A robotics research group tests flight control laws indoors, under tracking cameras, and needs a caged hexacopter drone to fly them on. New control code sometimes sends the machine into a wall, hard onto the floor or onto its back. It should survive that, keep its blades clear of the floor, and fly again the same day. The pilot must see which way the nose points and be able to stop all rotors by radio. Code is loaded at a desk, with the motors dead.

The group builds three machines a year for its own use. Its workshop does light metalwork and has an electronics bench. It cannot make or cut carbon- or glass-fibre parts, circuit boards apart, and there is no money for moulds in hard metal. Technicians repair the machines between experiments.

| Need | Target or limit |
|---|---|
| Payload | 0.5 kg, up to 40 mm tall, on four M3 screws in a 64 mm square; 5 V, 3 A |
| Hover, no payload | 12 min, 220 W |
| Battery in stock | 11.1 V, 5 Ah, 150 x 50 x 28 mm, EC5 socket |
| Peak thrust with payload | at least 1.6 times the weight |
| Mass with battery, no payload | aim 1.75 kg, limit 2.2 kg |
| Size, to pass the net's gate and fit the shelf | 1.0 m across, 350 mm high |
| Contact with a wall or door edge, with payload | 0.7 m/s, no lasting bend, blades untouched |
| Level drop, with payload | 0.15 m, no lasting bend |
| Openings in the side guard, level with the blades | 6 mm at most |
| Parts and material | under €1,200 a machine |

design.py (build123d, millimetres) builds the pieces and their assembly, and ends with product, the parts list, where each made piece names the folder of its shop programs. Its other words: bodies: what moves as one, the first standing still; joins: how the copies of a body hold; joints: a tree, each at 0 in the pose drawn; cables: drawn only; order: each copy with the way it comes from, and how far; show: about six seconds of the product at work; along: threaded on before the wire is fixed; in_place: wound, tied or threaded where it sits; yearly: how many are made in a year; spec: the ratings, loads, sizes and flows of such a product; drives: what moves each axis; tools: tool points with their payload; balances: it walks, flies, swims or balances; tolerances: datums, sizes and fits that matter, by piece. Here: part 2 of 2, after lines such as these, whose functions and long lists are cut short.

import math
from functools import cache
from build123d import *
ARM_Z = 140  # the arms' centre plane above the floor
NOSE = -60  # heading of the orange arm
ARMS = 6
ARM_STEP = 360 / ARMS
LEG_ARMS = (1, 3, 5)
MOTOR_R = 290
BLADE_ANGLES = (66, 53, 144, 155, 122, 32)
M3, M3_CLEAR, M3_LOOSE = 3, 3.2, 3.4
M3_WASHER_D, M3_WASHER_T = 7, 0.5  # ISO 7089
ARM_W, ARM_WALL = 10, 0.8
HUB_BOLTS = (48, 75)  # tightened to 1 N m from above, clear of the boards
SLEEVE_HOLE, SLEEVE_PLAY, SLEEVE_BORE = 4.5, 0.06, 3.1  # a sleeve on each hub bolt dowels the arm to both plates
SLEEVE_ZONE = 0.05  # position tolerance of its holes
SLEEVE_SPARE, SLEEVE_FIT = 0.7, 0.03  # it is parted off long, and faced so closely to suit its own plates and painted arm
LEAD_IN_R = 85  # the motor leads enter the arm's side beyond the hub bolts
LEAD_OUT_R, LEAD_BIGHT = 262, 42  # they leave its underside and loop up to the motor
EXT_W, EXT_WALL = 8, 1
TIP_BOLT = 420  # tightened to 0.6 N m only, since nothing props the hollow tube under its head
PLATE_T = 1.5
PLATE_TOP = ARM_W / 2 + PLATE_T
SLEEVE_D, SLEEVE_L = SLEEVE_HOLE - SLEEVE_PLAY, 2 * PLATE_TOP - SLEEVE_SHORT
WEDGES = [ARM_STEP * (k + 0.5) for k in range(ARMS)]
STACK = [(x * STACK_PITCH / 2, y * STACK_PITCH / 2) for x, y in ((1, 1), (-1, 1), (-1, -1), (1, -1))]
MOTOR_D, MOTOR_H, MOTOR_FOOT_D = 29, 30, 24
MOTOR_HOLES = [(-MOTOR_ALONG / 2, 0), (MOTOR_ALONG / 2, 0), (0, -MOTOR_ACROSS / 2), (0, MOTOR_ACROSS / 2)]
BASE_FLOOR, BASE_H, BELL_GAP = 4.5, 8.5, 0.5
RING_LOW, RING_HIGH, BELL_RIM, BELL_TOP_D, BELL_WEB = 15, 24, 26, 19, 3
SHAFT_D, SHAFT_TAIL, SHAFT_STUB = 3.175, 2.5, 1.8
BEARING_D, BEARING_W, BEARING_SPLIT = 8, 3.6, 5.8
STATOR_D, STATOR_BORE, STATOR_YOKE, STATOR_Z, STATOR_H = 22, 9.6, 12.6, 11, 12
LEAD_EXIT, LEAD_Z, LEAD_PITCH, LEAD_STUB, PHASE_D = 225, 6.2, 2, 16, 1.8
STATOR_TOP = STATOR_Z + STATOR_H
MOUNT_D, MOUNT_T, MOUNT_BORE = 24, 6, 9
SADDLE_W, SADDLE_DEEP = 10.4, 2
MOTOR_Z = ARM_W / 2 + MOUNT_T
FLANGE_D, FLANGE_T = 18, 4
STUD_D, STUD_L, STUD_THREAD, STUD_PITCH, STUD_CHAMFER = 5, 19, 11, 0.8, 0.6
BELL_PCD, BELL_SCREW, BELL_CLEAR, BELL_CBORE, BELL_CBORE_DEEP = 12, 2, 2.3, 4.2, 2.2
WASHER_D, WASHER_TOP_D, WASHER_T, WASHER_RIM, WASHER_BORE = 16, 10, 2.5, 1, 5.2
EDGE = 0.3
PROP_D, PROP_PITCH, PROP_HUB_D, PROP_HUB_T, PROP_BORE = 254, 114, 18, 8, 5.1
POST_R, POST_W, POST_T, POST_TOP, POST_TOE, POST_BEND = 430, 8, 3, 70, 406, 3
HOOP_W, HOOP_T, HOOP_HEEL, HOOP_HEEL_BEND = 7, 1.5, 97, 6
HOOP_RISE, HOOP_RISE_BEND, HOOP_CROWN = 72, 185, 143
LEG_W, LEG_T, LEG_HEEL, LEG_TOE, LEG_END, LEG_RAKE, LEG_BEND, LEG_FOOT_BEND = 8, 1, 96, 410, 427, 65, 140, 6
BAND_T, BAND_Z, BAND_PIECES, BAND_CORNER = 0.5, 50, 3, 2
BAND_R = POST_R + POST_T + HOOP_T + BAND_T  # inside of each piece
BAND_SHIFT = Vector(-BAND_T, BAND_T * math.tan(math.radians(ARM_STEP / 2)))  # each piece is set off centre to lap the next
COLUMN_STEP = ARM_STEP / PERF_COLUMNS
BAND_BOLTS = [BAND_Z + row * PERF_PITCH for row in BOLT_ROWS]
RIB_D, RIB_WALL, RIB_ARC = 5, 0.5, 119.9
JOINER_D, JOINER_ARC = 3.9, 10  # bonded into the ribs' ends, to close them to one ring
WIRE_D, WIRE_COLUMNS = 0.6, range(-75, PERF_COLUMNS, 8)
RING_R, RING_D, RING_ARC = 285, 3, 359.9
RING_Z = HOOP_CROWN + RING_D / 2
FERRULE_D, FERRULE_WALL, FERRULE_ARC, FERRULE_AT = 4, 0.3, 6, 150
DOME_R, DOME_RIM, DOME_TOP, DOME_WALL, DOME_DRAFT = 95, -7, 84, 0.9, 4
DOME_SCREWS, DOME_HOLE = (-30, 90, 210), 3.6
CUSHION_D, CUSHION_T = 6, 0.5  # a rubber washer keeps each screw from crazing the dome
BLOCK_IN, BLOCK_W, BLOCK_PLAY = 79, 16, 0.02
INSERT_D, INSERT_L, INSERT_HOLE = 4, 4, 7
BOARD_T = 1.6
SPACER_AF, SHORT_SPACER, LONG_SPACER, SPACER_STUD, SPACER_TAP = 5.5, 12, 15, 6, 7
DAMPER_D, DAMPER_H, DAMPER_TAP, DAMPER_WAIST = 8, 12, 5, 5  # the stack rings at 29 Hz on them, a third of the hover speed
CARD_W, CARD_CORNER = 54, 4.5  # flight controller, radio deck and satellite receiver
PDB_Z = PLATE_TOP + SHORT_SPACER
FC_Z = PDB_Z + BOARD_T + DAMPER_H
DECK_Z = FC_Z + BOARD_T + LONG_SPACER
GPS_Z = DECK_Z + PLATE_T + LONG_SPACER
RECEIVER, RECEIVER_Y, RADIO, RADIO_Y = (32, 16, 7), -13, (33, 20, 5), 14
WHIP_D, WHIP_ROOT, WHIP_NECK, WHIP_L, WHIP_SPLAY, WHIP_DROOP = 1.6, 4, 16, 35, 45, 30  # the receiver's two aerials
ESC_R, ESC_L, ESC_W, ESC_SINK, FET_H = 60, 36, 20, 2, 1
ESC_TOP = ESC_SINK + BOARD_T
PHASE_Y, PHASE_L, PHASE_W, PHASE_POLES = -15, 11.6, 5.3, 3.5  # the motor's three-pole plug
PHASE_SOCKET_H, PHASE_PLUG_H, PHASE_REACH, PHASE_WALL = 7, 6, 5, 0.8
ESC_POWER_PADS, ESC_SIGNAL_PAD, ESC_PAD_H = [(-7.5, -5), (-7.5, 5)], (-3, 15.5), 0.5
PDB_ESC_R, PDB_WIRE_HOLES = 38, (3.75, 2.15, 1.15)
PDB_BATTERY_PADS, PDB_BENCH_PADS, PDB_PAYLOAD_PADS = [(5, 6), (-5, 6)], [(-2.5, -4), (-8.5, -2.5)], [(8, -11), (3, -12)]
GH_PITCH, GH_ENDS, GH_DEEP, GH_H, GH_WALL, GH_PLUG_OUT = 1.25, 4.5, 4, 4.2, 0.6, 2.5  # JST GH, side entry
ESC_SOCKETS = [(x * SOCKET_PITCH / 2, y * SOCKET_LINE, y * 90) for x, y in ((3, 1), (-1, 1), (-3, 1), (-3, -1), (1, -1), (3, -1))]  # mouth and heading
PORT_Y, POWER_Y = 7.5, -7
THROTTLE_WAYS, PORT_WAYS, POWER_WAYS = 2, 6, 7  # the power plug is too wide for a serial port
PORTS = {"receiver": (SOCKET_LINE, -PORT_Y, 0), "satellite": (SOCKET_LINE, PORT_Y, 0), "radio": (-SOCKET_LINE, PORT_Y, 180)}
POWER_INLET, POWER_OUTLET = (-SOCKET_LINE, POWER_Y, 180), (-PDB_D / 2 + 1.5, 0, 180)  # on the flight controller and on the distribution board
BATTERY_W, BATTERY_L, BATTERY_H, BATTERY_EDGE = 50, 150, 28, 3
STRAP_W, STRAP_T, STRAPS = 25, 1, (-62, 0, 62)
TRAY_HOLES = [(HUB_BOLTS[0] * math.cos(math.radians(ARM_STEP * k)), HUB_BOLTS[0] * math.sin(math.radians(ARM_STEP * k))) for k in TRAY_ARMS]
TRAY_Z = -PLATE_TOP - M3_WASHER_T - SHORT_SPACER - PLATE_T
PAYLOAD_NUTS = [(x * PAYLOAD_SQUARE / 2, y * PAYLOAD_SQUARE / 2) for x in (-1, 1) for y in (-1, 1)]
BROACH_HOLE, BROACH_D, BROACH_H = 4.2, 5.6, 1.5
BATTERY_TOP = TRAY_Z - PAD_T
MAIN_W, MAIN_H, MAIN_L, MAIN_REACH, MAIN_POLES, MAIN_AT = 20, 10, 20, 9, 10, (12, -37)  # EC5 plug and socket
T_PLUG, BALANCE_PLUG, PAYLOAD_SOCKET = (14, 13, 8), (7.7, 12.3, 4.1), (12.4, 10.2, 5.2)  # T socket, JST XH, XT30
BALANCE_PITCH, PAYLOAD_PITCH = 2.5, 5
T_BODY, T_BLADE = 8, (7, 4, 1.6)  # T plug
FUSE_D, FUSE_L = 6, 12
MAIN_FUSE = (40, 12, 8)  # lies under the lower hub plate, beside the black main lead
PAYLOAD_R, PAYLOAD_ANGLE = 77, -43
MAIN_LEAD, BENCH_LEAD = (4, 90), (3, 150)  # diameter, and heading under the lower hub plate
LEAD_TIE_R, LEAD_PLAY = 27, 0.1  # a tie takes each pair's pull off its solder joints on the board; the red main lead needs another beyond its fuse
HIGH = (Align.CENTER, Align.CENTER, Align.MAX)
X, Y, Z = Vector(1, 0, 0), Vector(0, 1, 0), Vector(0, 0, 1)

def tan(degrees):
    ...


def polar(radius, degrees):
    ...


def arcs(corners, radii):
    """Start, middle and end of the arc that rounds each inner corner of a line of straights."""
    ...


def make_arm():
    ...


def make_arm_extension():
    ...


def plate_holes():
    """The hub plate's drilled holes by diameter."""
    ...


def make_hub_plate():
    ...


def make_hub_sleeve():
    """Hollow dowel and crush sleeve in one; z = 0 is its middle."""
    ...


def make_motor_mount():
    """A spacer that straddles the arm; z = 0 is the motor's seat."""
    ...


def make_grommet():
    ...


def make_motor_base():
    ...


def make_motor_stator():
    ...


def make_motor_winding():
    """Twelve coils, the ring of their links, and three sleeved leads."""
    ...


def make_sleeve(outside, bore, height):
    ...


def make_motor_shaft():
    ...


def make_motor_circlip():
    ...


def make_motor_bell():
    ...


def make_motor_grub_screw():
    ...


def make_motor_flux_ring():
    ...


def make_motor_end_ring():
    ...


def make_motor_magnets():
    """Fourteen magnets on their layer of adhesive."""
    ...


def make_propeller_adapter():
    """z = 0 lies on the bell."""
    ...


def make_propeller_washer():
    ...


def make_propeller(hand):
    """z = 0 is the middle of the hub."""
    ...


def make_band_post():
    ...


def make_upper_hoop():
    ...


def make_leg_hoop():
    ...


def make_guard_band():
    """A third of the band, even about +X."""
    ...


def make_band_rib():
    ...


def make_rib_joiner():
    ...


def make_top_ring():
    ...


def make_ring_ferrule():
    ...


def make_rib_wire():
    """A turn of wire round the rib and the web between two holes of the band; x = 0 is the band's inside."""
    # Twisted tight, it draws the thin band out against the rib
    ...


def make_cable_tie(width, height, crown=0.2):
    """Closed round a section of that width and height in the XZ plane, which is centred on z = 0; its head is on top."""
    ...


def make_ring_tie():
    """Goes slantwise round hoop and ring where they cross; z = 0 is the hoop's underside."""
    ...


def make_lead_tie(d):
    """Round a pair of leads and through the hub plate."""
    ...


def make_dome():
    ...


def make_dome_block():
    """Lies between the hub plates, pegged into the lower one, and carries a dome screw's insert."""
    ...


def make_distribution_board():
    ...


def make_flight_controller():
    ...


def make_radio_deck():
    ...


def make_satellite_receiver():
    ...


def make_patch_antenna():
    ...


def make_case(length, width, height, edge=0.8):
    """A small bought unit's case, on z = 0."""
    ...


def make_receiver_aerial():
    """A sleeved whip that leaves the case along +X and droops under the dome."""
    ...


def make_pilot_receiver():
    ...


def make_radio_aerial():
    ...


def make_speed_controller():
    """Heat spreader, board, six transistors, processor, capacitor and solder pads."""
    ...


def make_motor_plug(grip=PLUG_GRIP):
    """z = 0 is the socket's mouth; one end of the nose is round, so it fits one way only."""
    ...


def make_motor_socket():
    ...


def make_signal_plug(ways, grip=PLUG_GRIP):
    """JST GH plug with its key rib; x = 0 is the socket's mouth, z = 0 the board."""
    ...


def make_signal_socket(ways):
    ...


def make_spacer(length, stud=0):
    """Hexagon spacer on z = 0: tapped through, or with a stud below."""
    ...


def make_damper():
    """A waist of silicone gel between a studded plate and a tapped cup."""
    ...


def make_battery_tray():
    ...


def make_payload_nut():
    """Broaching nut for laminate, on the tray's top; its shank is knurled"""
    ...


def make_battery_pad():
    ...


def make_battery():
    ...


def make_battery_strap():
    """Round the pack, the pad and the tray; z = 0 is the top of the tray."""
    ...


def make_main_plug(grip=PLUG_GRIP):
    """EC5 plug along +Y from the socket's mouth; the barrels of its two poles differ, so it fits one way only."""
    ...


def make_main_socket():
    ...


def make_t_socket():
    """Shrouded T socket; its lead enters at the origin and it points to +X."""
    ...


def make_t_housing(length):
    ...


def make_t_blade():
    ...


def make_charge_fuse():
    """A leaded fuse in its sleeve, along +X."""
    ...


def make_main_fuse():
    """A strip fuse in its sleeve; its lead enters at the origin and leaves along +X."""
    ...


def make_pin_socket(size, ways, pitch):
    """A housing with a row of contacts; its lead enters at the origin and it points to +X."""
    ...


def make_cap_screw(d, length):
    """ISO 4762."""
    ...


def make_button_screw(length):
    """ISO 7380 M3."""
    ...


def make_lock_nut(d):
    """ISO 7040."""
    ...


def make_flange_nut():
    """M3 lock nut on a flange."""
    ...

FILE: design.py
def make_insert():
    with BuildPart() as insert:
        Cylinder(INSERT_D / 2, INSERT_L, align=HIGH)
        Hole(M3 / 2)
    return insert.part


# ---------------------------------------------------------------- Places
GRUB = Pos(0, 0, MOTOR_H - BELL_WEB / 2) * Rot(0, -90, 0)
SKIRT = Pos(DOME_R + DOME_RIM * tan(DOME_DRAFT), 0, 0) * Rot(0, 90 - DOME_DRAFT, 0)  # on the dome's outside, z outward
FLIP, OUTWARD, INWARD = Rot(180, 0, 0), Rot(0, 90, 0), Rot(0, -90, 0)
GROMMETS = [Pos(LEAD_IN_R, ARM_W / 2, 0) * Rot(-90, 0, 0), Pos(LEAD_OUT_R, 0, -ARM_W / 2) * FLIP]  # on the arm's outside, z outward
WHIPS = [Pos(side * WHIP_ROOT, 2 - RECEIVER[1] / 2, RECEIVER[2] / 2) * Rot(0, 0, side * WHIP_SPLAY - 90) for side in (-1, 1)]  # in the receiver's case
T_POLES = [Pos(0, T_PLUG[1] / 4) * Rot(90, 0, 0), Pos(0, -T_PLUG[1] / 4)]
HUB = Pos(0, 0, ARM_Z) * Rot(0, 0, NOSE)
ARM_AT = [HUB * Rot(0, 0, ARM_STEP * k) for k in range(ARMS)]
MOTOR_AT = [at * Pos(MOTOR_R, 0, MOTOR_Z) for at in ARM_AT]
ROTOR_AT = [at * Rot(0, 0, BLADE_ANGLES[k] - NOSE - ARM_STEP * k) for k, at in enumerate(MOTOR_AT)]
SEAT_AT = [at * Pos(0, 0, MOTOR_H) for at in ROTOR_AT]
BEARING_AT = [at * Pos(0, 0, z) for at in MOTOR_AT for z in (0, STATOR_TOP - BEARING_W)]
BAND_AT = [at * Pos(BAND_SHIFT + Z * BAND_Z) for at in ARM_AT[::2]]
RIB_AT = [at * Pos(0, 0, BAND_Z) for at in ARM_AT[::2]]
BAND_BOLT_AT = [(at * Pos(POST_R, 0, z), POST_T + HOOP_T + BAND_T * (1 + k % 2)) for k, at in enumerate(ARM_AT) for z in BAND_BOLTS]  # with the grip
BLOCK_AT = [HUB * Rot(0, 0, a) for a in DOME_SCREWS]
ESC_AT = [HUB * Rot(0, 0, a) * Pos(ESC_R, 0, PLATE_TOP) for a in WEDGES]
PHASE_AT = [at * Pos(0, PHASE_Y, ESC_TOP + PHASE_SOCKET_H) for at in ESC_AT]
RECEIVER_AT, RADIO_AT = (HUB * Pos(0, y, DECK_Z + PLATE_T) for y in (RECEIVER_Y, RADIO_Y))
STACK_AT = [HUB * Pos(x, y) for x, y in STACK]
TRAY_AT = [HUB * Pos(x, y, TRAY_Z) for x, y in TRAY_HOLES]
ESC_SOCKET_AT = [HUB * Pos(x, y, FC_Z + BOARD_T) * Rot(0, 0, a) for x, y, a in ESC_SOCKETS]
PORT_AT = [HUB * Pos(x, y, FC_Z + BOARD_T) * Rot(0, 0, a) for x, y, a in PORTS.values()]
POWER_AT = [HUB * Pos(x, y, z + BOARD_T) * Rot(0, 0, a) for (x, y, a), z in ((POWER_INLET, FC_Z), (POWER_OUTLET, PDB_Z))]
MAIN_PLUG_AT = HUB * Pos(MAIN_AT[0], BATTERY_L / 2 + MAIN_L, MAIN_AT[1])
PAYLOAD_AT = HUB * Rot(0, 0, PAYLOAD_ANGLE) * Pos(PAYLOAD_R - PAYLOAD_SOCKET[0] / 2, 0, -PLATE_TOP - PAYLOAD_SOCKET[2] / 2)
MAIN_TIE_AT, BENCH_TIE_AT = (HUB * Rot(0, 0, a) * Pos(LEAD_TIE_R, 0, -(ARM_W + PLATE_T + d + LEAD_PLAY) / 2) * Rot(0, 0, 90) * FLIP for d, a in (MAIN_LEAD, BENCH_LEAD))
BALANCE_AT = HUB * Pos(31, 110, -36) * Rot(0, 0, 70)
CHARGE_AT = HUB * Pos(38, 146, -74) * Rot(0, 0, 65) * Rot(0, 35, 0)
FUSE_AT = HUB * Pos(23, 96, -47) * Rot(0, 0, 68) * Rot(0, 20, 0)
MAIN_FUSE_AT = HUB * Pos(13, 50, -PLATE_TOP - MAIN_FUSE[2] / 2) * Rot(0, 0, 90)
BENCH_AT = Pos(-8, 4, 15.5) * Rot(0, 0, -130) * Rot(0, 60, 0)

if __name__ == "__main__":
    arm, extension, plate, mount, grommet = make_arm(), make_arm_extension(), make_hub_plate(), make_motor_mount(), make_grommet()
    base, stator, winding, shaft, circlip = make_motor_base(), make_motor_stator(), make_motor_winding(), make_motor_shaft(), make_motor_circlip()
    bell, grub, flux_ring, end_ring, magnets = make_motor_bell(), make_motor_grub_screw(), make_motor_flux_ring(), make_motor_end_ring(), make_motor_magnets()
    outer_race, inner_race = make_sleeve(BEARING_D, BEARING_SPLIT + 0.1, BEARING_W), make_sleeve(BEARING_SPLIT, SHAFT_D, BEARING_W)
    adapter, washer, clockwise, anticlockwise = make_propeller_adapter(), make_propeller_washer(), make_propeller(-1), make_propeller(1)
    post, hoop, leg, band, rib, rib_wire = make_band_post(), make_upper_hoop(), make_leg_hoop(), make_guard_band(), make_band_rib(), make_rib_wire()
    ring_tie, controller_tie = make_ring_tie(), make_cable_tie(ESC_W, PLATE_T + ESC_TOP + FET_H)
    block, insert, controller, strap, t_blade = make_dome_block(), make_insert(), make_speed_controller(), make_battery_strap(), make_t_blade()
    hub_sleeve, joiner, payload_nut, whip = make_hub_sleeve(), make_rib_joiner(), make_payload_nut(), make_receiver_aerial()
    motor_socket, motor_plug = make_motor_socket(), make_motor_plug()
    short_spacer, long_spacer, damper = make_spacer(SHORT_SPACER), make_spacer(LONG_SPACER, SPACER_STUD), make_damper()
    throttle_socket, port_socket, power_socket = (make_signal_socket(ways) for ways in (THROTTLE_WAYS, PORT_WAYS, POWER_WAYS))
    throttle_plug, port_plug, power_plug = (make_signal_plug(ways) for ways in (THROTTLE_WAYS, PORT_WAYS, POWER_WAYS))
    m3x22, m3x20, m3x18, m3x16, m3x12 = (make_cap_screw(M3, length) for length in (22, 20, 18, 16, 12))
    m2x5, button, m3_nut, m5_nut = make_cap_screw(BELL_SCREW, 5), make_button_screw(6), make_lock_nut(3), make_lock_nut(5)
    cushion, m3_washer, flange_nut = make_sleeve(CUSHION_D, M3_CLEAR, CUSHION_T), make_sleeve(M3_WASHER_D, M3_CLEAR, M3_WASHER_T), make_flange_nut()
    leg_t = [LEG_T * (k in LEG_ARMS) for k in range(ARMS)]

    assembly = Compound(children=[
        *[HUB * Pos(0, 0, z) * plate for z in (-PLATE_TOP, ARM_W / 2)],  # Hub plate
        ARM_AT[0] * arm,  # Nose arm-1
        *[at * arm for at in ARM_AT[1:]],  # Arm
        ARM_AT[0] * extension,  # Nose arm extension-1
        *[at * extension for at in ARM_AT[1:]],  # Arm extension
        *[at * hole * grommet for at in ARM_AT for hole in GROMMETS],  # Grommet
        *[at * Pos(r, 0) * hub_sleeve for at in ARM_AT for r in HUB_BOLTS],  # Hub sleeve
        *[at * Pos(HUB_BOLTS[0], 0, PLATE_TOP) * m3_washer for at in ARM_AT],  # Hub washer
        *[at * Pos(HUB_BOLTS[0], 0, PLATE_TOP + M3_WASHER_T) * m3x20 for at in ARM_AT],  # Inner hub bolt
        *[at * Pos(HUB_BOLTS[1], 0, PLATE_TOP + HOOP_T) * m3x22 for at in ARM_AT],  # Outer hub bolt
        *[at * Pos(HUB_BOLTS[0], 0, -PLATE_TOP) * FLIP * flange_nut for at in ARM_AT[::3]],  # Inner hub nut
        *[at * Pos(HUB_BOLTS[1], 0, -PLATE_TOP - t) * FLIP * flange_nut for at, t in zip(ARM_AT, leg_t)],  # Outer hub nut
        *[at * mount for at in MOTOR_AT],  # Motor mount
        *[at * Pos(x, y, -MOUNT_T - ARM_W) * FLIP * m3x20 for at in MOTOR_AT for x, y in MOTOR_HOLES[:2]],  # Long motor screw
        *[at * Pos(x, y, -MOUNT_T - SADDLE_DEEP) * FLIP * m3x12 for at in MOTOR_AT for x, y in MOTOR_HOLES[2:]],  # Short motor screw
        *[at * base for at in MOTOR_AT],  # Motor base
        *[at * stator for at in MOTOR_AT],  # Motor stator
        *[at * winding for at in MOTOR_AT],  # Motor winding
        *[at * outer_race for at in BEARING_AT],  # Motor bearing outer ring
        *[at * inner_race for at in BEARING_AT],  # Motor bearing inner ring
        *[at * shaft for at in ROTOR_AT],  # Motor shaft
        *[at * circlip for at in ROTOR_AT],  # Motor circlip
        *[at * bell for at in ROTOR_AT],  # Motor bell
        *[at * GRUB * grub for at in ROTOR_AT],  # Motor grub screw
        *[at * flux_ring for at in ROTOR_AT],  # Motor flux ring
        *[at * end_ring for at in ROTOR_AT],  # Motor end ring
        *[at * magnets for at in ROTOR_AT],  # Motor rotor magnets
        *[at * adapter for at in SEAT_AT],  # Propeller adapter
        *[at * Pos(*polar(BELL_PCD / 2, a), FLANGE_T - BELL_CBORE_DEEP) * m2x5 for at in SEAT_AT for a in (0, 120, 240)],  # Adapter screw
        *[at * Pos(0, 0, FLANGE_T + PROP_HUB_T / 2) * clockwise for at in SEAT_AT[::2]],  # Propeller CW
        *[at * Pos(0, 0, FLANGE_T + PROP_HUB_T / 2) * anticlockwise for at in SEAT_AT[1::2]],  # Propeller CCW
        *[at * Pos(0, 0, FLANGE_T + PROP_HUB_T) * washer for at in SEAT_AT],  # Propeller washer
        *[at * Pos(0, 0, FLANGE_T + PROP_HUB_T + WASHER_T) * m5_nut for at in SEAT_AT],  # Propeller nut
        ARM_AT[0] * post,  # Nose band post-1
        *[at * post for at in ARM_AT[1:]],  # Band post
        *[at * Pos(TIP_BOLT, 0, -EXT_W / 2 - t) * FLIP * m3x18 for at, t in zip(ARM_AT, leg_t)],  # Post bolt
        *[at * Pos(TIP_BOLT, 0, EXT_W / 2 + POST_T) * m3_nut for at in ARM_AT],  # Post nut
        ARM_AT[0] * hoop,  # Nose upper hoop-1
        *[at * hoop for at in ARM_AT[1:]],  # Upper hoop
        *[ARM_AT[k] * leg for k in LEG_ARMS],  # Leg hoop
        BAND_AT[0] * band,  # Nose guard band-1
        *[at * band for at in BAND_AT[1:]],  # Guard band
        RIB_AT[0] * Rot(0, 0, -RIB_ARC / 2) * rib,  # Nose band rib-1
        *[at * Rot(0, 0, -RIB_ARC / 2) * rib for at in RIB_AT[1:]],  # Band rib
        *[at * Rot(0, 0, ARM_STEP - JOINER_ARC / 2) * joiner for at in RIB_AT],  # Rib joiner
        *[at * Rot(0, 0, i * COLUMN_STEP) * Pos(BAND_R, 0, 0) * rib_wire for at in BAND_AT for i in WIRE_COLUMNS],  # Rib wire
        *[at * INWARD * m3x16 for at, grip in BAND_BOLT_AT[::2]],  # Lower band bolt
        *[at * INWARD * m3x12 for at, grip in BAND_BOLT_AT[1::2]],  # Upper band bolt
        *[at * Pos(grip, 0, 0) * OUTWARD * flange_nut for at, grip in BAND_BOLT_AT],  # Band nut
        HUB * Rot(0, 0, FERRULE_AT) * Pos(0, 0, RING_Z) * make_top_ring(),  # Top ring-1
        HUB * Rot(0, 0, FERRULE_AT - FERRULE_ARC / 2) * Pos(0, 0, RING_Z) * make_ring_ferrule(),  # Ring ferrule-1
        *[at * Pos(RING_R, 0, HOOP_CROWN - HOOP_T) * Rot(0, 0, 45) * ring_tie for at in ARM_AT],  # Ring tie
        HUB * make_dome(),  # Dome-1
        *[at * block for at in BLOCK_AT],  # Dome block
        *[at * SKIRT * Pos(0, 0, -DOME_WALL - BLOCK_PLAY) * insert for at in BLOCK_AT],  # Dome insert
        *[at * SKIRT * cushion for at in BLOCK_AT],  # Dome washer
        *[at * SKIRT * Pos(0, 0, CUSHION_T) * button for at in BLOCK_AT],  # Dome screw
        *[at * controller for at in ESC_AT],  # Speed controller
        *[at * motor_socket for at in PHASE_AT],  # Motor socket
        *[at * motor_plug for at in PHASE_AT],  # Motor plug
        *[at * Pos(0, 0, (ESC_TOP + FET_H - PLATE_T) / 2) * controller_tie for at in ESC_AT],  # Controller tie
        *[at * Pos(0, 0, ARM_W / 2) * FLIP * button for at in STACK_AT],  # Stack foot screw
        *[at * Pos(0, 0, PLATE_TOP) * short_spacer for at in STACK_AT],  # Stack foot spacer
        HUB * Pos(0, 0, PDB_Z) * make_distribution_board(),  # Distribution board-1
        *[at * Pos(0, 0, PDB_Z + BOARD_T) * damper for at in STACK_AT],  # Damper
        HUB * Pos(0, 0, FC_Z) * make_flight_controller(),  # Flight controller-1
        *[at * throttle_socket for at in ESC_SOCKET_AT],  # Throttle socket
        *[at * throttle_plug for at in ESC_SOCKET_AT],  # Throttle plug
        *[at * port_socket for at in PORT_AT],  # Port socket
        *[at * port_plug for at in PORT_AT],  # Port plug
        *[at * power_socket for at in POWER_AT],  # Power socket
        *[at * power_plug for at in POWER_AT],  # Power plug
        *[at * Pos(0, 0, z - LONG_SPACER) * long_spacer for z in (DECK_Z, GPS_Z) for at in STACK_AT],  # Stack spacer
        HUB * Pos(0, 0, DECK_Z) * make_radio_deck(),  # Radio deck-1
        RECEIVER_AT * make_pilot_receiver(),  # Pilot receiver-1
        *[RECEIVER_AT * at * whip for at in WHIPS],  # Receiver aerial
        RADIO_AT * make_case(*RADIO),  # Data radio-1
        RADIO_AT * Pos(0, RADIO[1] / 2, RADIO[2] / 2) * Rot(-90, 0, 0) * make_radio_aerial(),  # Radio aerial-1
        HUB * Pos(0, 0, GPS_Z) * make_satellite_receiver(),  # Satellite receiver-1
        HUB * Pos(0, 0, GPS_Z + BOARD_T) * make_patch_antenna(),  # Patch antenna-1
        *[at * Pos(0, 0, GPS_Z + BOARD_T) * button for at in STACK_AT],  # Stack top screw
        MAIN_TIE_AT * make_lead_tie(MAIN_LEAD[0]),  # Main lead tie-1
        BENCH_TIE_AT * make_lead_tie(BENCH_LEAD[0]),  # Bench lead tie-1
        *[at * Pos(0, 0, PLATE_T + SHORT_SPACER) * m3_washer for at in TRAY_AT],  # Tray washer
        *[at * Pos(0, 0, PLATE_T) * short_spacer for at in TRAY_AT],  # Tray spacer
        HUB * Pos(0, 0, TRAY_Z) * make_battery_tray(),  # Battery tray-1
        *[HUB * Pos(x, y, TRAY_Z + PLATE_T) * payload_nut for x, y in PAYLOAD_NUTS],  # Payload nut
        *[at * FLIP * button for at in TRAY_AT],  # Tray screw
        HUB * Pos(0, 0, BATTERY_TOP) * make_battery_pad(),  # Battery pad-1
        HUB * Pos(0, 0, BATTERY_TOP) * make_battery(),  # Battery-1
        *[HUB * Pos(0, y, TRAY_Z + PLATE_T) * strap for y in STRAPS],  # Battery strap
        MAIN_PLUG_AT * make_main_socket(),  # Battery socket-1
        MAIN_PLUG_AT * make_main_plug(),  # Main plug-1
        BALANCE_AT * make_pin_socket(BALANCE_PLUG, 4, BALANCE_PITCH),  # Balance plug-1
        FUSE_AT * make_charge_fuse(),  # Charge fuse-1
        MAIN_FUSE_AT * make_main_fuse(),  # Main fuse-1
        CHARGE_AT * make_t_socket(),  # Charge socket-1
        BENCH_AT * make_t_housing(T_BODY),  # Bench supply plug-1
        *[BENCH_AT * Pos(T_BODY, 0) * at * t_blade for at in T_POLES],  # Bench plug blade
        PAYLOAD_AT * make_pin_socket(PAYLOAD_SOCKET, 2, PAYLOAD_PITCH),  # Payload socket-1
    ])


# ---------------------------------------------------------------- Product
def spot(at, *point):
    return (at * Pos(*point)).position


def way(at, direction):
    return spot(at, *direction) - at.position


def cable(d, colour, *corners):
    """A lead along straights, bent at three diameters and a little."""
    points = [corners[0], *[p for arc in arcs(corners, [3.05 * d] * len(corners)) for p in arc], corners[-1]]
    runs = [(b - a).normalized() for a, b in zip(corners, corners[1:])]
    ways = [runs[0], *[w for a, b in zip(runs, runs[1:]) for w in (a, (a + b).normalized(), b)], runs[-1]]
    return {"d": d, "finish": f"{colour} rubber", "through": [["frame", list(p), list(w)] for p, w in zip(points, ways)]}


def phase_lead(k, i):
    """From the plug on the speed controller into the arm's side, out under the arm, and round to the motor."""
    at, pole = ARM_AT[k], spot(PHASE_AT[k], PHASE_POLES * (i - 1), 0, PHASE_PLUG_H)
    along, level, drop, lane = ((0, 1.05, 13, -2), (-0.95, -0.55, 15, -2.9), (0.95, -0.55, 17, -1))[i]
    dx, dy, rise, sag = ((1.05, 0, 2.6, -13), (-0.55, -0.95, 0.6, -17), (-0.55, 0.95, 0.6, -19))[i]
    exit_at = MOTOR_AT[k] * Rot(0, 0, LEAD_EXIT) * Pos(0, LEAD_PITCH * (i - 1), LEAD_Z)
    bight, r = spot(exit_at, LEAD_BIGHT, 0, 0), LEAD_IN_R + along
    return cable(PHASE_D, ("blue", "black", "red")[i], pole, pole + Z * 10, spot(at, r, drop, 19), spot(at, r, drop, level), spot(at, r, lane, level),
                 spot(at, LEAD_OUT_R + dx, dy, rise), spot(at, LEAD_OUT_R + dx, dy, sag), Vector(bight.X, bight.Y, ARM_Z + sag / 2), bight, spot(exit_at, LEAD_STUB, 0, 0))


def power_lead(k, pole):
    x, y = ESC_POWER_PADS[pole]
    board = PDB_ESC_R - ESC_R
    return cable(2.3, ("red", "black")[pole], *[spot(ESC_AT[k], *p) for p in ((board, y, SHORT_SPACER + BOARD_T), (board, y, 22), (x, y, 22), (x, y, ESC_TOP + ESC_PAD_H))])


def plug_end(at, out=GH_PLUG_OUT):
    return spot(at, out, 0, GH_H / 2)


def throttle_lead(k):
    pad, bend = spot(ESC_AT[k], *ESC_SIGNAL_PAD, ESC_TOP + ESC_PAD_H), plug_end(ESC_SOCKET_AT[k], 11)
    return cable(1.6, "orange", plug_end(ESC_SOCKET_AT[k]), bend, Vector(pad.X, pad.Y, bend.Z), pad)


def port_lead(at, colour, end):
    """From a socket of the flight controller, out and back to a unit above or below it."""
    out = way(at, X)
    bend = plug_end(at, 12 + max(0, (end - at.position).dot(out)))
    return cable(1.8, colour, plug_end(at), bend, end + out * (bend - end).dot(out), end)


def tied_run(lead, pad, pole, out):
    """Down from a pad of the distribution board, and out under the hub plate through the tie."""
    d, heading = lead
    side, z = (d + LEAD_PLAY) * (pole - 0.5), -PLATE_TOP - (d + LEAD_PLAY) / 2
    return [spot(HUB, *pad, PDB_Z), spot(HUB, *pad, z), *[spot(HUB * Rot(0, 0, heading), r, side, z) for r in (LEAD_TIE_R - 4, out)]]


def main_lead(pole):
    x, far = MAIN_AT[0] + MAIN_POLES * (0.5 - pole), BATTERY_L / 2 + 2 * MAIN_L
    # The red lead comes from the fuse, the black one straight from the board
    start = tied_run(MAIN_LEAD, PDB_BATTERY_PADS[pole], pole, 40) if pole else [spot(MAIN_FUSE_AT, MAIN_FUSE[0] + out, 0, 0) for out in (-1, 8)]
    return cable(MAIN_LEAD[0], ("red", "black")[pole], *start,
                 spot(HUB, x, far + 14, -12), spot(HUB, x, far + 14, MAIN_AT[1]), spot(HUB, x, far, MAIN_AT[1]))


def bench_lead(pole):
    side = (BENCH_LEAD[0] + LEAD_PLAY) * (0.5 - pole)
    return cable(BENCH_LEAD[0], ("red", "black")[pole], *tied_run(BENCH_LEAD, PDB_BENCH_PADS[pole], pole, 52),
                 spot(HUB, -42, 24 + side, -58), spot(BENCH_AT, -30, side, 0), spot(BENCH_AT, 0, side, 0))


def payload_lead(pole):
    x, y = PDB_PAYLOAD_PADS[pole]
    side = PAYLOAD_PITCH * (0.5 - pole)
    return cable(1.8, ("red", "black")[pole], spot(HUB, x, y, PDB_Z), spot(HUB, x, y, -PLATE_TOP - PAYLOAD_SOCKET[2] / 2), spot(PAYLOAD_AT, -15, side, 0), spot(PAYLOAD_AT, 0, side, 0))


def out_of_battery(x, z, length=14):
    return [spot(HUB, x, BATTERY_L / 2 + out, z) for out in (0, length)]


def into(at, side=0, length=12):
    return [spot(at, -length, side, 0), spot(at, 1, side, 0)]


def of_arm(name, k):
    """The copy on arm k of a piece whose first one is orange."""
    return f"{name}-{k}" if k else f"Nose {name.lower()}-1"


def copies(name, count, first=1):
    return [f"{name}-{n}" for n in range(first, first + count)]


def each(name, k, count):
    return copies(name, count, count * k + 1)


def propeller_of(k):
    return f"Propeller {('CW', 'CCW')[k % 2]}-{k // 2 + 1}"


def motor_fixed(k):
    return [f"Motor {name}-{k + 1}" for name in ("base", "stator", "winding")] + each("Motor bearing outer ring", k, 2)


def motor_turning(k):
    return [f"Motor {name}-{k + 1}" for name in ("shaft", "circlip", "bell", "grub screw", "flux ring", "end ring", "rotor magnets")] + each("Motor bearing inner ring", k, 2)


def put(names, direction, travel):
    return {"put": [names] if isinstance(names, str) else names, "from": list(direction), "travel": travel}


def made(folder, material, finish):
    return {"folder": folder, "material": material, "finish": finish}


def bought(name, finish, grams, **more):
    return {"bought": name, "finish": finish, "grams": grams, **more}


def thread(male, d, pitch, start, end):
    return {"male": male, "d": d, "pitch": pitch, "from": list(start), "to": list(end)}


def sleeve_seat(*at):
    return {"at": list(at), "size": "H7", "position": SLEEVE_ZONE}


def spin(degrees, rotors=range(ARMS)):
    return {f"rotor {k + 1}": degrees * (1 if k % 2 else -1) for k in rotors}


ORANGE, BLACK = "#f0500f paint", "#1c1c1e paint"
MOTOR = "brushless outrunner motor 2212, 920 rpm/V, 11.1 V, 10 A, 12 A peak, sensorless"
BATTERY = "lithium-polymer battery 3S 11.1 V 5 Ah 30C with EC5 socket"
SATELLITE = "GPS receiver module with compass and 25 mm patch antenna, 5 V 0.3 W"
PILOT = "2.4 GHz radio-control receiver with two whip aerials, serial output, 5 V 0.2 W"
DATA = "868 MHz serial data radio with helical aerial, 5 V 0.7 W"
BENCH = "T plug, 50 A"
FLANGE_NUT = {"bought": "flanged nylon-insert lock nut M3, steel", "grams": 0.6, "threads": [thread(False, M3, 0.5, (0, 0, 0), (0, 0, 3))]}
SPACER = bought("hexagon spacer M3x12, tapped through, aluminium", "aluminium", 0.6, threads=[thread(False, M3, 0.5, (0, 0, SHORT_SPACER), (0, 0, 0))])
RADIAL = [way(at, X) for at in ARM_AT]

product = {
    "name": "Caged research hexacopter drone",
    "yearly": 3,
    "balances": True,
    "pieces": {
        "Hub plate": made("hub_plate", "phenolic laminate", "#202022 plastic"),
        "Nose arm": made("arm", "aluminium 6061-T6", "#c8381c paint"),
        "Arm": made("arm", "aluminium 6061-T6", BLACK),
        "Nose arm extension": made("arm_extension", "aluminium 6063-T6", ORANGE),
        "Arm extension": made("arm_extension", "aluminium 6063-T6", "#3c3d40 paint"),
        "Hub sleeve": made("hub_sleeve", "aluminium 7075-T6", "aluminium"),
        "Motor mount": made("motor_mount", "aluminium 6061-T6", "aluminium"),
        "Propeller adapter": {**made("propeller_adapter", "aluminium 7075-T6", "aluminium"),
                              "threads": [thread(True, STUD_D, STUD_PITCH, (0, 0, FLANGE_T + STUD_L), (0, 0, FLANGE_T + STUD_L - STUD_THREAD))]},
        "Propeller washer": made("propeller_washer", "aluminium 6061-T6", "aluminium"),
        "Nose band post": made("band_post", "aluminium 5052-H32", ORANGE),
        "Band post": made("band_post", "aluminium 5052-H32", "aluminium"),
        "Nose upper hoop": made("upper_hoop", "aluminium 7075-T6", ORANGE),
        "Upper hoop": made("upper_hoop", "aluminium 7075-T6", BLACK),
        "Leg hoop": made("leg_hoop", "spring steel", BLACK),
        "Nose guard band": made("guard_band", "aluminium 5052-H32", ORANGE),
        "Guard band": made("guard_band", "aluminium 5052-H32", BLACK),
        "Nose band rib": made("band_rib", "aluminium 7075-T6", ORANGE),
        "Band rib": made("band_rib", "aluminium 7075-T6", BLACK),
        "Rib joiner": made("rib_joiner", "aluminium 7075-T6", "aluminium"),
        "Top ring": made("top_ring", "aluminium 7075-T6", "white paint"),
        "Ring ferrule": made("ring_ferrule", "brass C260", "white paint"),
        "Dome": made("dome", "PC", "clear"),
        "Dome block": made("dome_block", "PETG", "black plastic"),
        "Distribution board": made("distribution_board", "FR4", "#202022 plastic"),
        "Flight controller": made("flight_controller", "FR4", "#7a1a16 plastic"),
        "Radio deck": made("radio_deck", "phenolic laminate", "#202022 plastic"),
        "Battery tray": made("battery_tray", "phenolic laminate", "#202022 plastic"),
        "Battery pad": made("battery_pad", "foam", "black foam"),
        "Motor base": bought(MOTOR, "aluminium", 6, threads=[thread(False, M3, 0.5, (x, y, 0), (x, y, BASE_FLOOR)) for x, y in MOTOR_HOLES]),
        "Motor stator": bought(MOTOR, "steel", 13),
        "Motor winding": bought(MOTOR, "copper", 8),
        "Motor bearing outer ring": bought(MOTOR, "steel", 0.5),
        "Motor bearing inner ring": bought(MOTOR, "steel", 0.3),
        "Motor shaft": bought(MOTOR, "steel", 2),
        "Motor circlip": bought(MOTOR, "blackened steel", 0.1),
        "Motor bell": bought(MOTOR, "aluminium", 3, threads=[thread(False, BELL_SCREW, 0.4, (*polar(BELL_PCD / 2, a), MOTOR_H), (*polar(BELL_PCD / 2, a), MOTOR_H - BELL_WEB)) for a in (0, 120, 240)]),
        "Motor grub screw": bought(MOTOR, "blackened steel", 0.1),
        "Motor flux ring": bought(MOTOR, "blackened steel", 8),
        "Motor end ring": bought(MOTOR, "aluminium", 1),
        "Motor rotor magnets": bought(MOTOR, "nickel", 8),
        "Propeller CW": bought("propeller 10 x 4.5 in, clockwise, fibre-filled nylon", "#222224 plastic", 10),
        "Propeller CCW": bought("propeller 10 x 4.5 in, anticlockwise, fibre-filled nylon", "#222224 plastic", 10),
        "Speed controller": bought("brushless speed controller 20 A, 3S, sensorless", "#2c3038 plastic", 14),
        "Motor socket": bought("keyed three-pole socket for 2 mm bullet contacts, 15 A", "#d8b040 plastic", 0.9),
        "Motor plug": bought("keyed three-pole plug with clip-in 2 mm bullet contacts, 15 A", "#d8b040 plastic", 0.9),
        "Battery": bought(BATTERY, "#1f2c5a plastic", 390),
        # The pack's socket hangs on two short leads, and is drawn against its end
        "Battery socket": bought(BATTERY, "#4058b0 plastic", 5),
        "Main plug": bought("EC5 plug, 120 A", "#4058b0 plastic", 5),
        "Main fuse": bought("strip fuse 100 A, 32 V, soldered into the main lead and sleeved", "#e8841c plastic", 8),
        "Balance plug": bought("JST XH 4-way balance plug on the battery's lead", "white plastic", 0.5),
        # The fuse, the charge socket and the bench plug are soldered to their leads and hang from them
        "Charge fuse": bought("leaded fuse 10 A, sleeved, in the battery's charging lead", "#e8841c plastic", 0.6),
        "Charge socket": bought("T socket, 50 A, on the battery's charging lead", "#c0281e plastic", 2),
        "Bench supply plug": bought(BENCH, "#c0281e plastic", 1.2),
        "Bench plug blade": bought(BENCH, "brass", 0.4),
        "Payload socket": bought("XT30 socket, 15 A", "#d8b040 plastic", 1),
        "Battery strap": bought("hook-and-loop strap 25 x 250", "black fabric", 3, material="fabric"),
        "Satellite receiver": bought(SATELLITE, "#30322e plastic", 12),
        "Patch antenna": bought(SATELLITE, "#d0a888 plastic", 9),
        "Pilot receiver": bought(PILOT, "#55585c plastic", 5),
        "Receiver aerial": bought(PILOT, "grey plastic", 0.2),
        "Data radio": bought(DATA, "#3c78b4 plastic", 5),
        "Radio aerial": bought(DATA, "black plastic", 0.6),
        "Throttle socket": bought("JST GH socket SM02B-GHS-TB, 1 A", "#e6dcc4 plastic", 0.1),
        "Throttle plug": bought("JST GH plug GHR-02V-S, 1 A", "white plastic", 0.1),
        "Port socket": bought("JST GH socket SM06B-GHS-TB, 1 A", "#e6dcc4 plastic", 0.3),
        "Port plug": bought("JST GH plug GHR-06V-S, 1 A", "white plastic", 0.2),
        "Power socket": bought("JST GH socket SM07B-GHS-TB, 1 A", "#e6dcc4 plastic", 0.3),
        "Power plug": bought("JST GH plug GHR-07V-S, 1 A", "white plastic", 0.2),
        "Grommet": bought("rubber grommet for a 6 mm hole", "black rubber", 0.1, material="rubber"),
        "Damper": bought("silicone-gel vibration damper 8 x 12, 0.5 N/mm, M3 stud and M3 socket", "black rubber", 1.2,
                         threads=[thread(True, M3, 0.5, (0, 0, 0), (0, 0, -SPACER_STUD)), thread(False, M3, 0.5, (0, 0, DAMPER_H), (0, 0, DAMPER_H - DAMPER_TAP))]),
        "Stack foot spacer": SPACER,
        "Tray spacer": SPACER,
        "Stack spacer": bought("hexagon spacer M3x15 with stud, aluminium", "aluminium", 1,
                               threads=[thread(True, M3, 0.5, (0, 0, 0), (0, 0, -SPACER_STUD)), thread(False, M3, 0.5, (0, 0, LONG_SPACER), (0, 0, LONG_SPACER - SPACER_TAP))]),
        "Ring tie": bought("cable tie 1.8 x 70", "black plastic", 0.1, flexible=True),
        **{name: bought("cable tie 1.8 x 70", "black plastic", 0.1, flexible=True) for name in ("Main lead tie", "Bench lead tie")},
        "Controller tie": bought("cable tie 1.8 x 100", "black plastic", 0.1, flexible=True),
        "Rib wire": bought("lacing wire 0.6, soft stainless", "steel", 0.05, flexible=True),
        "Dome insert": {"bought": "INSERT M3x4"},
        "Dome washer": bought("rubber washer 3.2 x 6 x 0.5", "#d8c890 rubber", 0.02, material="rubber"),
        "Dome screw": bought("nylon button head screw M3x6", "#d8c890 plastic", 0.1, threads=[thread(True, M3, 0.5, (0, 0, 0), (0, 0, -6))]),
        "Payload nut": bought("broaching nut M3 for 1.5 mm laminate, knurled", "zinc steel", 0.3, threads=[thread(False, M3, 0.5, (0, 0, -PLATE_T), (0, 0, BROACH_H))]),
        "Post bolt": {"bought": "ISO4762 M3x18"},

        "Outer hub bolt": {"bought": "ISO4762 M3x22"},
        **{name: {"bought": "ISO4762 M3x20"} for name in ("Inner hub bolt", "Long motor screw")},
        **{name: {"bought": "ISO7089 M3"} for name in ("Hub washer", "Tray washer")},
        "Lower band bolt": {"bought": "ISO4762 M3x16", "finish": "blackened steel"},
        "Upper band bolt": {"bought": "ISO4762 M3x12", "finish": "blackened steel"},
        "Short motor screw": {"bought": "ISO4762 M3x12"},
        "Adapter screw": {"bought": "ISO4762 M2x5"},
        **{name: {"bought": "ISO7380 M3x6"} for name in ("Stack foot screw", "Stack top screw", "Tray screw")},
        **{name: {**FLANGE_NUT, "finish": "blackened steel"} for name in ("Inner hub nut", "Outer hub nut", "Band nut")},
        "Post nut": {"bought": "ISO10511 M3"},
        "Propeller nut": {"bought": "ISO7040 M5"},
    },
    "bodies": {
        "frame": ["Hub plate-1"],
        **{f"rotor {k + 1}": [*motor_turning(k), *[f"Propeller {name}-{k + 1}" for name in ("adapter", "washer", "nut")], *each("Adapter screw", k, 3), propeller_of(k)] for k in range(ARMS)},
    },
    # Screws that go into tapped metal (motors, adapters, spacers) take medium thread lock; all nuts have a locking ring.
    "joins": [
        *[[of_arm("Arm extension", k), of_arm("Arm", k), "glue"] for k in range(ARMS)],
        *[[wire, of_arm(name, k), "tie"] for k in range(BAND_PIECES) for wire in each("Rib wire", k, len(WIRE_COLUMNS)) for name in ("Guard band", "Band rib")],
        *[[f"Rib joiner-{k + 1}", of_arm("Band rib", n % BAND_PIECES), "glue"] for k in range(BAND_PIECES) for n in (k, k + 1)],
        *[[f"Ring tie-{k + 1}", other, "tie"] for k in range(ARMS) for other in ("Top ring-1", of_arm("Upper hoop", k))],
        *[[f"Controller tie-{k + 1}", other, "tie"] for k in range(ARMS) for other in ("Hub plate-2", f"Speed controller-{k + 1}")],
        *[[tie, "Hub plate-1", "tie"] for tie in ("Main lead tie-1", "Bench lead tie-1")],
        # The straps close by hook and loop
        *[[strap, other, "tie"] for strap in copies("Battery strap", len(STRAPS)) for other in ("Battery-1", "Battery tray-1")],
        # The inserts are knurled and melted in
        *[[f"Dome insert-{n}", f"Dome block-{n}", "press"] for n in (1, 2, 3)],
        *[[socket, "Flight controller-1", "solder"] for socket in copies("Throttle socket", ARMS) + copies("Port socket", len(PORTS))],
        ["Power socket-1", "Flight controller-1", "solder"],
        ["Power socket-2", "Distribution board-1", "solder"],
        *[[f"Motor socket-{n}", f"Speed controller-{n}", "solder"] for n in range(1, ARMS + 1)],
        *[[nut, "Battery tray-1", "press"] for nut in copies("Payload nut", len(PAYLOAD_NUTS))],
        # The GH plugs are held by a latch, the motor and EC5 plugs by their sprung contacts; all pull out by hand
        *[[f"{kind} plug-{n + 1}", f"{kind} socket-{n + 1}", "press"] for kind, count in (("Throttle", ARMS), ("Motor", ARMS), ("Port", len(PORT_AT)), ("Power", len(POWER_AT))) for n in range(count)],
        ["Main plug-1", "Battery socket-1", "press"],
        ["Ring ferrule-1", "Top ring-1", "glue"],
        ["Battery pad-1", "Battery tray-1", "glue"],
        # The two radios are stuck on with double-sided tape
        ["Pilot receiver-1", "Radio deck-1", "glue"],
        ["Data radio-1", "Radio deck-1", "glue"],
        ["Payload socket-1", "Hub plate-1", "glue"],
        # The main fuse too is on double-sided tape
        ["Main fuse-1", "Hub plate-1", "glue"],
    ],
    "joints": [{"name": f"rotor {k + 1}", "type": "hinge", "on": "frame", "moves": f"rotor {k + 1}", "at": list(spot(at, 0, 0, STATOR_Z)), "axis": [0, 0, 1]} for k, at in enumerate(MOTOR_AT)],
    # 920 rpm/V gives 10.4 mN m an ampere, and about 7,900 rpm at the peak current; each rotor then lifts about 7.5 N
    "drives": [{"joint": f"rotor {k}", "by": [f"Motor stator-{k}", f"Motor rotor magnets-{k}"], "rated": 0.09, "peak": 0.12, "speed": 7900 * 6} for k in range(1, ARMS + 1)],
    # The middle of the four payload nuts. A payload hangs from them on M3 spacers 35 long, under the pack, which still slides out lengthwise
    "tools": [{"on": "Battery tray-1", "at": [0, 0, ARM_Z + TRAY_Z], "payload_kg": 0.5}],
    # Rails
    #   11.1 V, 72 A peak, 20 A in hover: battery (150 A), EC5 plug (the isolator), 12 AWG pair with a 100 A fuse, shunt on the distribution board.
    #   5 V, 2 A, for the flight controller and its radios alone: a converter on the distribution board, by the power lead.
    #     The motors' rail and the bench lead (12 V) each feed it through a 2 A fuse and a diode, so the bench lead reaches neither pack nor motors,
    #     and its blades are dead. On USB the flight controller runs through a diode of its own.
    #   5 V, 3 A, for the payload socket alone: a second converter behind its own 3 A fuse.
    #   Charging, 5 A: the pack's thin lead, with a 10 A fuse close to the pack.
    #   3.3 V, 0.3 A: regulator on the flight controller, for its processor, inertial sensor and barometer.
    # Motors 1 to 6, 12 A peak: speed controllers 1 to 6 (20 A), each fed by an 18 AWG pair, with a plug for the three 20 AWG leads in its arm.
    #   Each takes its throttle pulse from J1 to J6 of the flight controller, and reads the rotor's place from the winding voltage.
    # Pilot receiver, satellite receiver with compass, data radio: J7, J8 and J9 of the flight controller, a lead each.
    # Firmware and logs: USB socket J11, debug socket J12 and the boot button stand at the flight controller's edges; 16 MB of flash holds the logs.
    # Battery voltage and current: divider and shunt amplifier, through the power lead to J10.
    #   That lead has seven-way plugs at both ends, which enter no other socket; J7 to J9 have six ways, and 5 V, serial lines and ground on the same pins.
    # Stop: the pilot's kill switch, through the receiver; the controllers also stop when their pulses are lost. There are no brakes.
    # The motors' rail has no low-voltage cut-off, which would drop the machine; the buzzer warns of a low pack, which is charged off the machine.
    # A motor's leads are drawn through the empty bore of its arm with their contacts on, and these are then clipped into the plug.
    # With the dome off, an arm comes out when its bolts are undone and its two sleeves pushed out; a new arm gets sleeves of its own.
    # Throttle, port, power and balance leads have several cores and are drawn as one cable each
    "cables": [
        *[phase_lead(k, i) for k in range(ARMS) for i in range(3)],
        *[power_lead(k, pole) for k in range(ARMS) for pole in (0, 1)],
        *[throttle_lead(k) for k in range(ARMS)],
        *[lead(pole) for lead in (main_lead, bench_lead, payload_lead) for pole in (0, 1)],
        cable(MAIN_LEAD[0], "red", *tied_run(MAIN_LEAD, PDB_BATTERY_PADS[0], 0, 34), *into(MAIN_FUSE_AT, 0, 7)),
        port_lead(PORT_AT[0], "orange", spot(RECEIVER_AT, RECEIVER[0] / 2, 0, RECEIVER[2] / 2)),
        port_lead(PORT_AT[1], "blue", spot(HUB, CARD_W / 2, PORT_Y, GPS_Z - GH_H / 2)),
        port_lead(PORT_AT[2], "yellow", spot(RADIO_AT, -RADIO[0] / 2, 0, RADIO[2] / 2)),
        port_lead(POWER_AT[0], "red", plug_end(POWER_AT[1])),
        cable(2.3, "red", *out_of_battery(19, -46, 8), *into(FUSE_AT, 0, 4)),
        cable(2.3, "red", spot(FUSE_AT, FUSE_L - 1, 0, 0), spot(FUSE_AT, FUSE_L + 6, 0, 0), *into(CHARGE_AT, -1.5)),
        cable(2.3, "black", *out_of_battery(15, -46), *into(CHARGE_AT, 1.5)),
        cable(2, "blue", *out_of_battery(20, -28), *into(BALANCE_AT)),
    ],
    "order": [
        {"put": ["Hub plate-1"]},
        *[step for n, at in enumerate(BLOCK_AT, 1) for step in (
            {"group": f"block {n}", "steps": [{"put": [f"Dome block-{n}"]}, put(f"Dome insert-{n}", way(at * SKIRT, Z), 10)]}, put(f"@block {n}", Z, 20))],
        *[step for k in range(ARMS) for step in (
            {"group": f"arm {k + 1}", "steps": [{"put": [of_arm("Arm", k)]}, put(f"Grommet-{2 * k + 1}", way(ARM_AT[k], Y), 10), put(f"Grommet-{2 * k + 2}", -Z, 10),
                                                put(of_arm("Arm extension", k), RADIAL[k], 50)]}, put(f"@arm {k + 1}", Z, 30))],
        put(copies("Hub sleeve", 2 * ARMS), Z, 20),
        {"group": "upper plate", "steps": [{"put": ["Hub plate-2"]}, put(copies("Stack foot screw", 4), -Z, 15), put(copies("Stack foot spacer", 4), Z, 15)]},
        put("@upper plate", Z, 30),
        put(copies("Hub washer", ARMS), Z, 20),
        put(copies("Inner hub bolt", ARMS), Z, 40),
        put(copies("Tray washer", 4), -Z, 20),
        put(copies("Inner hub nut", 2) + copies("Tray spacer", 4), -Z, 20),
        put(copies("Motor mount", ARMS), Z, 30),
        *[put(motor_fixed(k) + motor_turning(k), Z, 30) for k in range(ARMS)],
        put(copies("Long motor screw", 2 * ARMS) + copies("Short motor screw", 2 * ARMS), -Z, 40),
        put(copies("Propeller adapter", ARMS), Z, 20),
        put(copies("Adapter screw", 3 * ARMS), Z, 30),
        *[step for n in range(1, ARMS + 1) for step in (
            {"group": f"controller {n}", "steps": [{"put": [f"Speed controller-{n}"]}, put(f"Motor socket-{n}", Z, 10)]}, put(f"@controller {n}", Z, 30))],
        {"put": copies("Controller tie", ARMS), "in_place": "tied"},
        put(copies("Motor plug", ARMS), Z, 15),
        {"group": "distribution board", "steps": [{"put": ["Distribution board-1"]}, put("Power socket-2", Z, 10)]},
        put("@distribution board", Z, 30),
        put(copies("Damper", 4), Z, 20),
        {"group": "flight controller", "steps": [{"put": ["Flight controller-1"]}, put(copies("Throttle socket", ARMS) + copies("Port socket", len(PORTS)) + ["Power socket-1"], Z, 10)]},
        put("@flight controller", Z, 30),
        put(copies("Stack spacer", 4), Z, 20),
        *[put(f"Throttle plug-{n}", way(at, X), 8) for n, at in enumerate(ESC_SOCKET_AT, 1)],
        *[put(f"Port plug-{n}", way(at, X), 8) for n, at in enumerate(PORT_AT, 1)],
        *[put(f"Power plug-{n}", way(at, X), 8) for n, at in enumerate(POWER_AT, 1)],
        put("Radio deck-1", Z, 20),
        put(["Pilot receiver-1", *copies("Receiver aerial", len(WHIPS))], Z, 30),
        put(["Data radio-1", "Radio aerial-1"], Z, 20),
        put(copies("Stack spacer", 4, 5), Z, 20),
        put(["Satellite receiver-1", "Patch antenna-1"], Z, 20),
        put(copies("Stack top screw", 4), Z, 15),
        put(["Payload socket-1", "Main fuse-1"], -Z, 30),
        {"put": ["Main lead tie-1", "Bench lead tie-1"], "in_place": "tied"},
        {"group": "tray", "steps": [{"put": ["Battery tray-1"]}, put(copies("Payload nut", len(PAYLOAD_NUTS)), Z, 10)]},
        put("@tray", -Z, 20),
        put(copies("Tray screw", 4), -Z, 15),
        put("Battery pad-1", -Z, 15),
        put([of_arm("Band post", k) for k in range(ARMS)], Z, 80),
        put([of_arm("Upper hoop", k) for k in range(ARMS)], Z, 80),
        put(copies("Outer hub bolt", ARMS), Z, 160),
        put(copies("Leg hoop", len(LEG_ARMS)), -Z, 30),
        put(copies("Outer hub nut", ARMS) + copies("Post bolt", ARMS), -Z, 25),
        put(copies("Post nut", ARMS), Z, 15),
        *[put(of_arm("Guard band", k), Z, 130) for k in range(BAND_PIECES)],
        # The ribs are laid in a ring on the bench, and each joint is sprung open to slide its joiner in
        {"group": "rib ring", "steps": [{"put": [of_arm("Band rib", k) for k in range(BAND_PIECES)]},
                                        *[{"put": [f"Rib joiner-{k + 1}"], "along": of_arm("Band rib", k)} for k in range(BAND_PIECES)]]},
        put("@rib ring", Z, 130),
        {"put": copies("Rib wire", BAND_PIECES * len(WIRE_COLUMNS)), "in_place": "tied"},
        *[step for k, at in enumerate(ARM_AT) for step in (
            {"put": [f"Lower band bolt-{k + 1}", f"Upper band bolt-{k + 1}"], "path": [list(way(at, move)) for move in (X * -25, Y * 30, Z * 130)]},
            put(each("Band nut", k, 2), RADIAL[k], 20))],
        {"group": "ring", "steps": [{"put": ["Top ring-1"]}, {"put": ["Ring ferrule-1"], "along": "Top ring-1"}]},
        put("@ring", Z, 20),
        {"put": copies("Ring tie", ARMS), "in_place": "tied"},
        put("Dome-1", Z, 170),
        *[put(f"Dome {name}-{n}", way(at * SKIRT, Z), 15) for n, at in enumerate(BLOCK_AT, 1) for name in ("washer", "screw")],
        put(["Battery-1", "Battery socket-1", "Balance plug-1", "Charge fuse-1", "Charge socket-1"], -Z, 130),
        {"put": copies("Battery strap", len(STRAPS)), "in_place": "wound"},
        *[{"put": [propeller_of(k)], "path": [[0, 0, 32], list(way(at, Y * 150)), list(way(at, X * 300 + Y * 170))]} for k, at in enumerate(ARM_AT)],
        put(copies("Propeller washer", ARMS), Z, 20),
        put(copies("Propeller nut", ARMS), Z, 20),
        put("Main plug-1", way(HUB, Y), 20),
        put(["Bench supply plug-1", *copies("Bench plug blade", len(T_POLES))], -Z, 110),
    ],
    # The sleeves go through both plates and any arm as long as each hole's zone is no wider than their least play
    "tolerances": {
        "Hub plate": {"features": [sleeve_seat(x, y, PLATE_T / 2) for x, y in plate_holes()[SLEEVE_HOLE]]},
        **{name: {"features": [sleeve_seat(r, 0, side * (ARM_W - ARM_WALL) / 2) for r in HUB_BOLTS for side in (-1, 1)]} for name in ("Arm", "Nose arm")},
        # A sleeve's length is held to the measured thickness of both plates and its arm, less the grip
        "Hub sleeve": {"features": [{"at": [(SLEEVE_BORE + SLEEVE_D) / 4 - EDGE / 2, 0, SLEEVE_L / 2], "place": SLEEVE_FIT}]},
    },
    "show": [
        {"move": spin(360, (0, 2, 4)), "seconds": 0.8},
        {"move": spin(360, (1, 3, 5)), "seconds": 0.8},
        {"move": spin(1800), "seconds": 1.6, "steady": True},
        {"move": {**spin(3600, (0, 1, 2)), **spin(2880, (3, 4, 5))}, "seconds": 1.4, "steady": True},
        {"move": {**spin(5400, (0, 2, 4)), **spin(4680, (1, 3, 5))}, "seconds": 1.4, "steady": True},
    ],
    "spec": {"grams": 1750, "volts": 11.1, "watts": 220, "run_hours": 0.2},
}
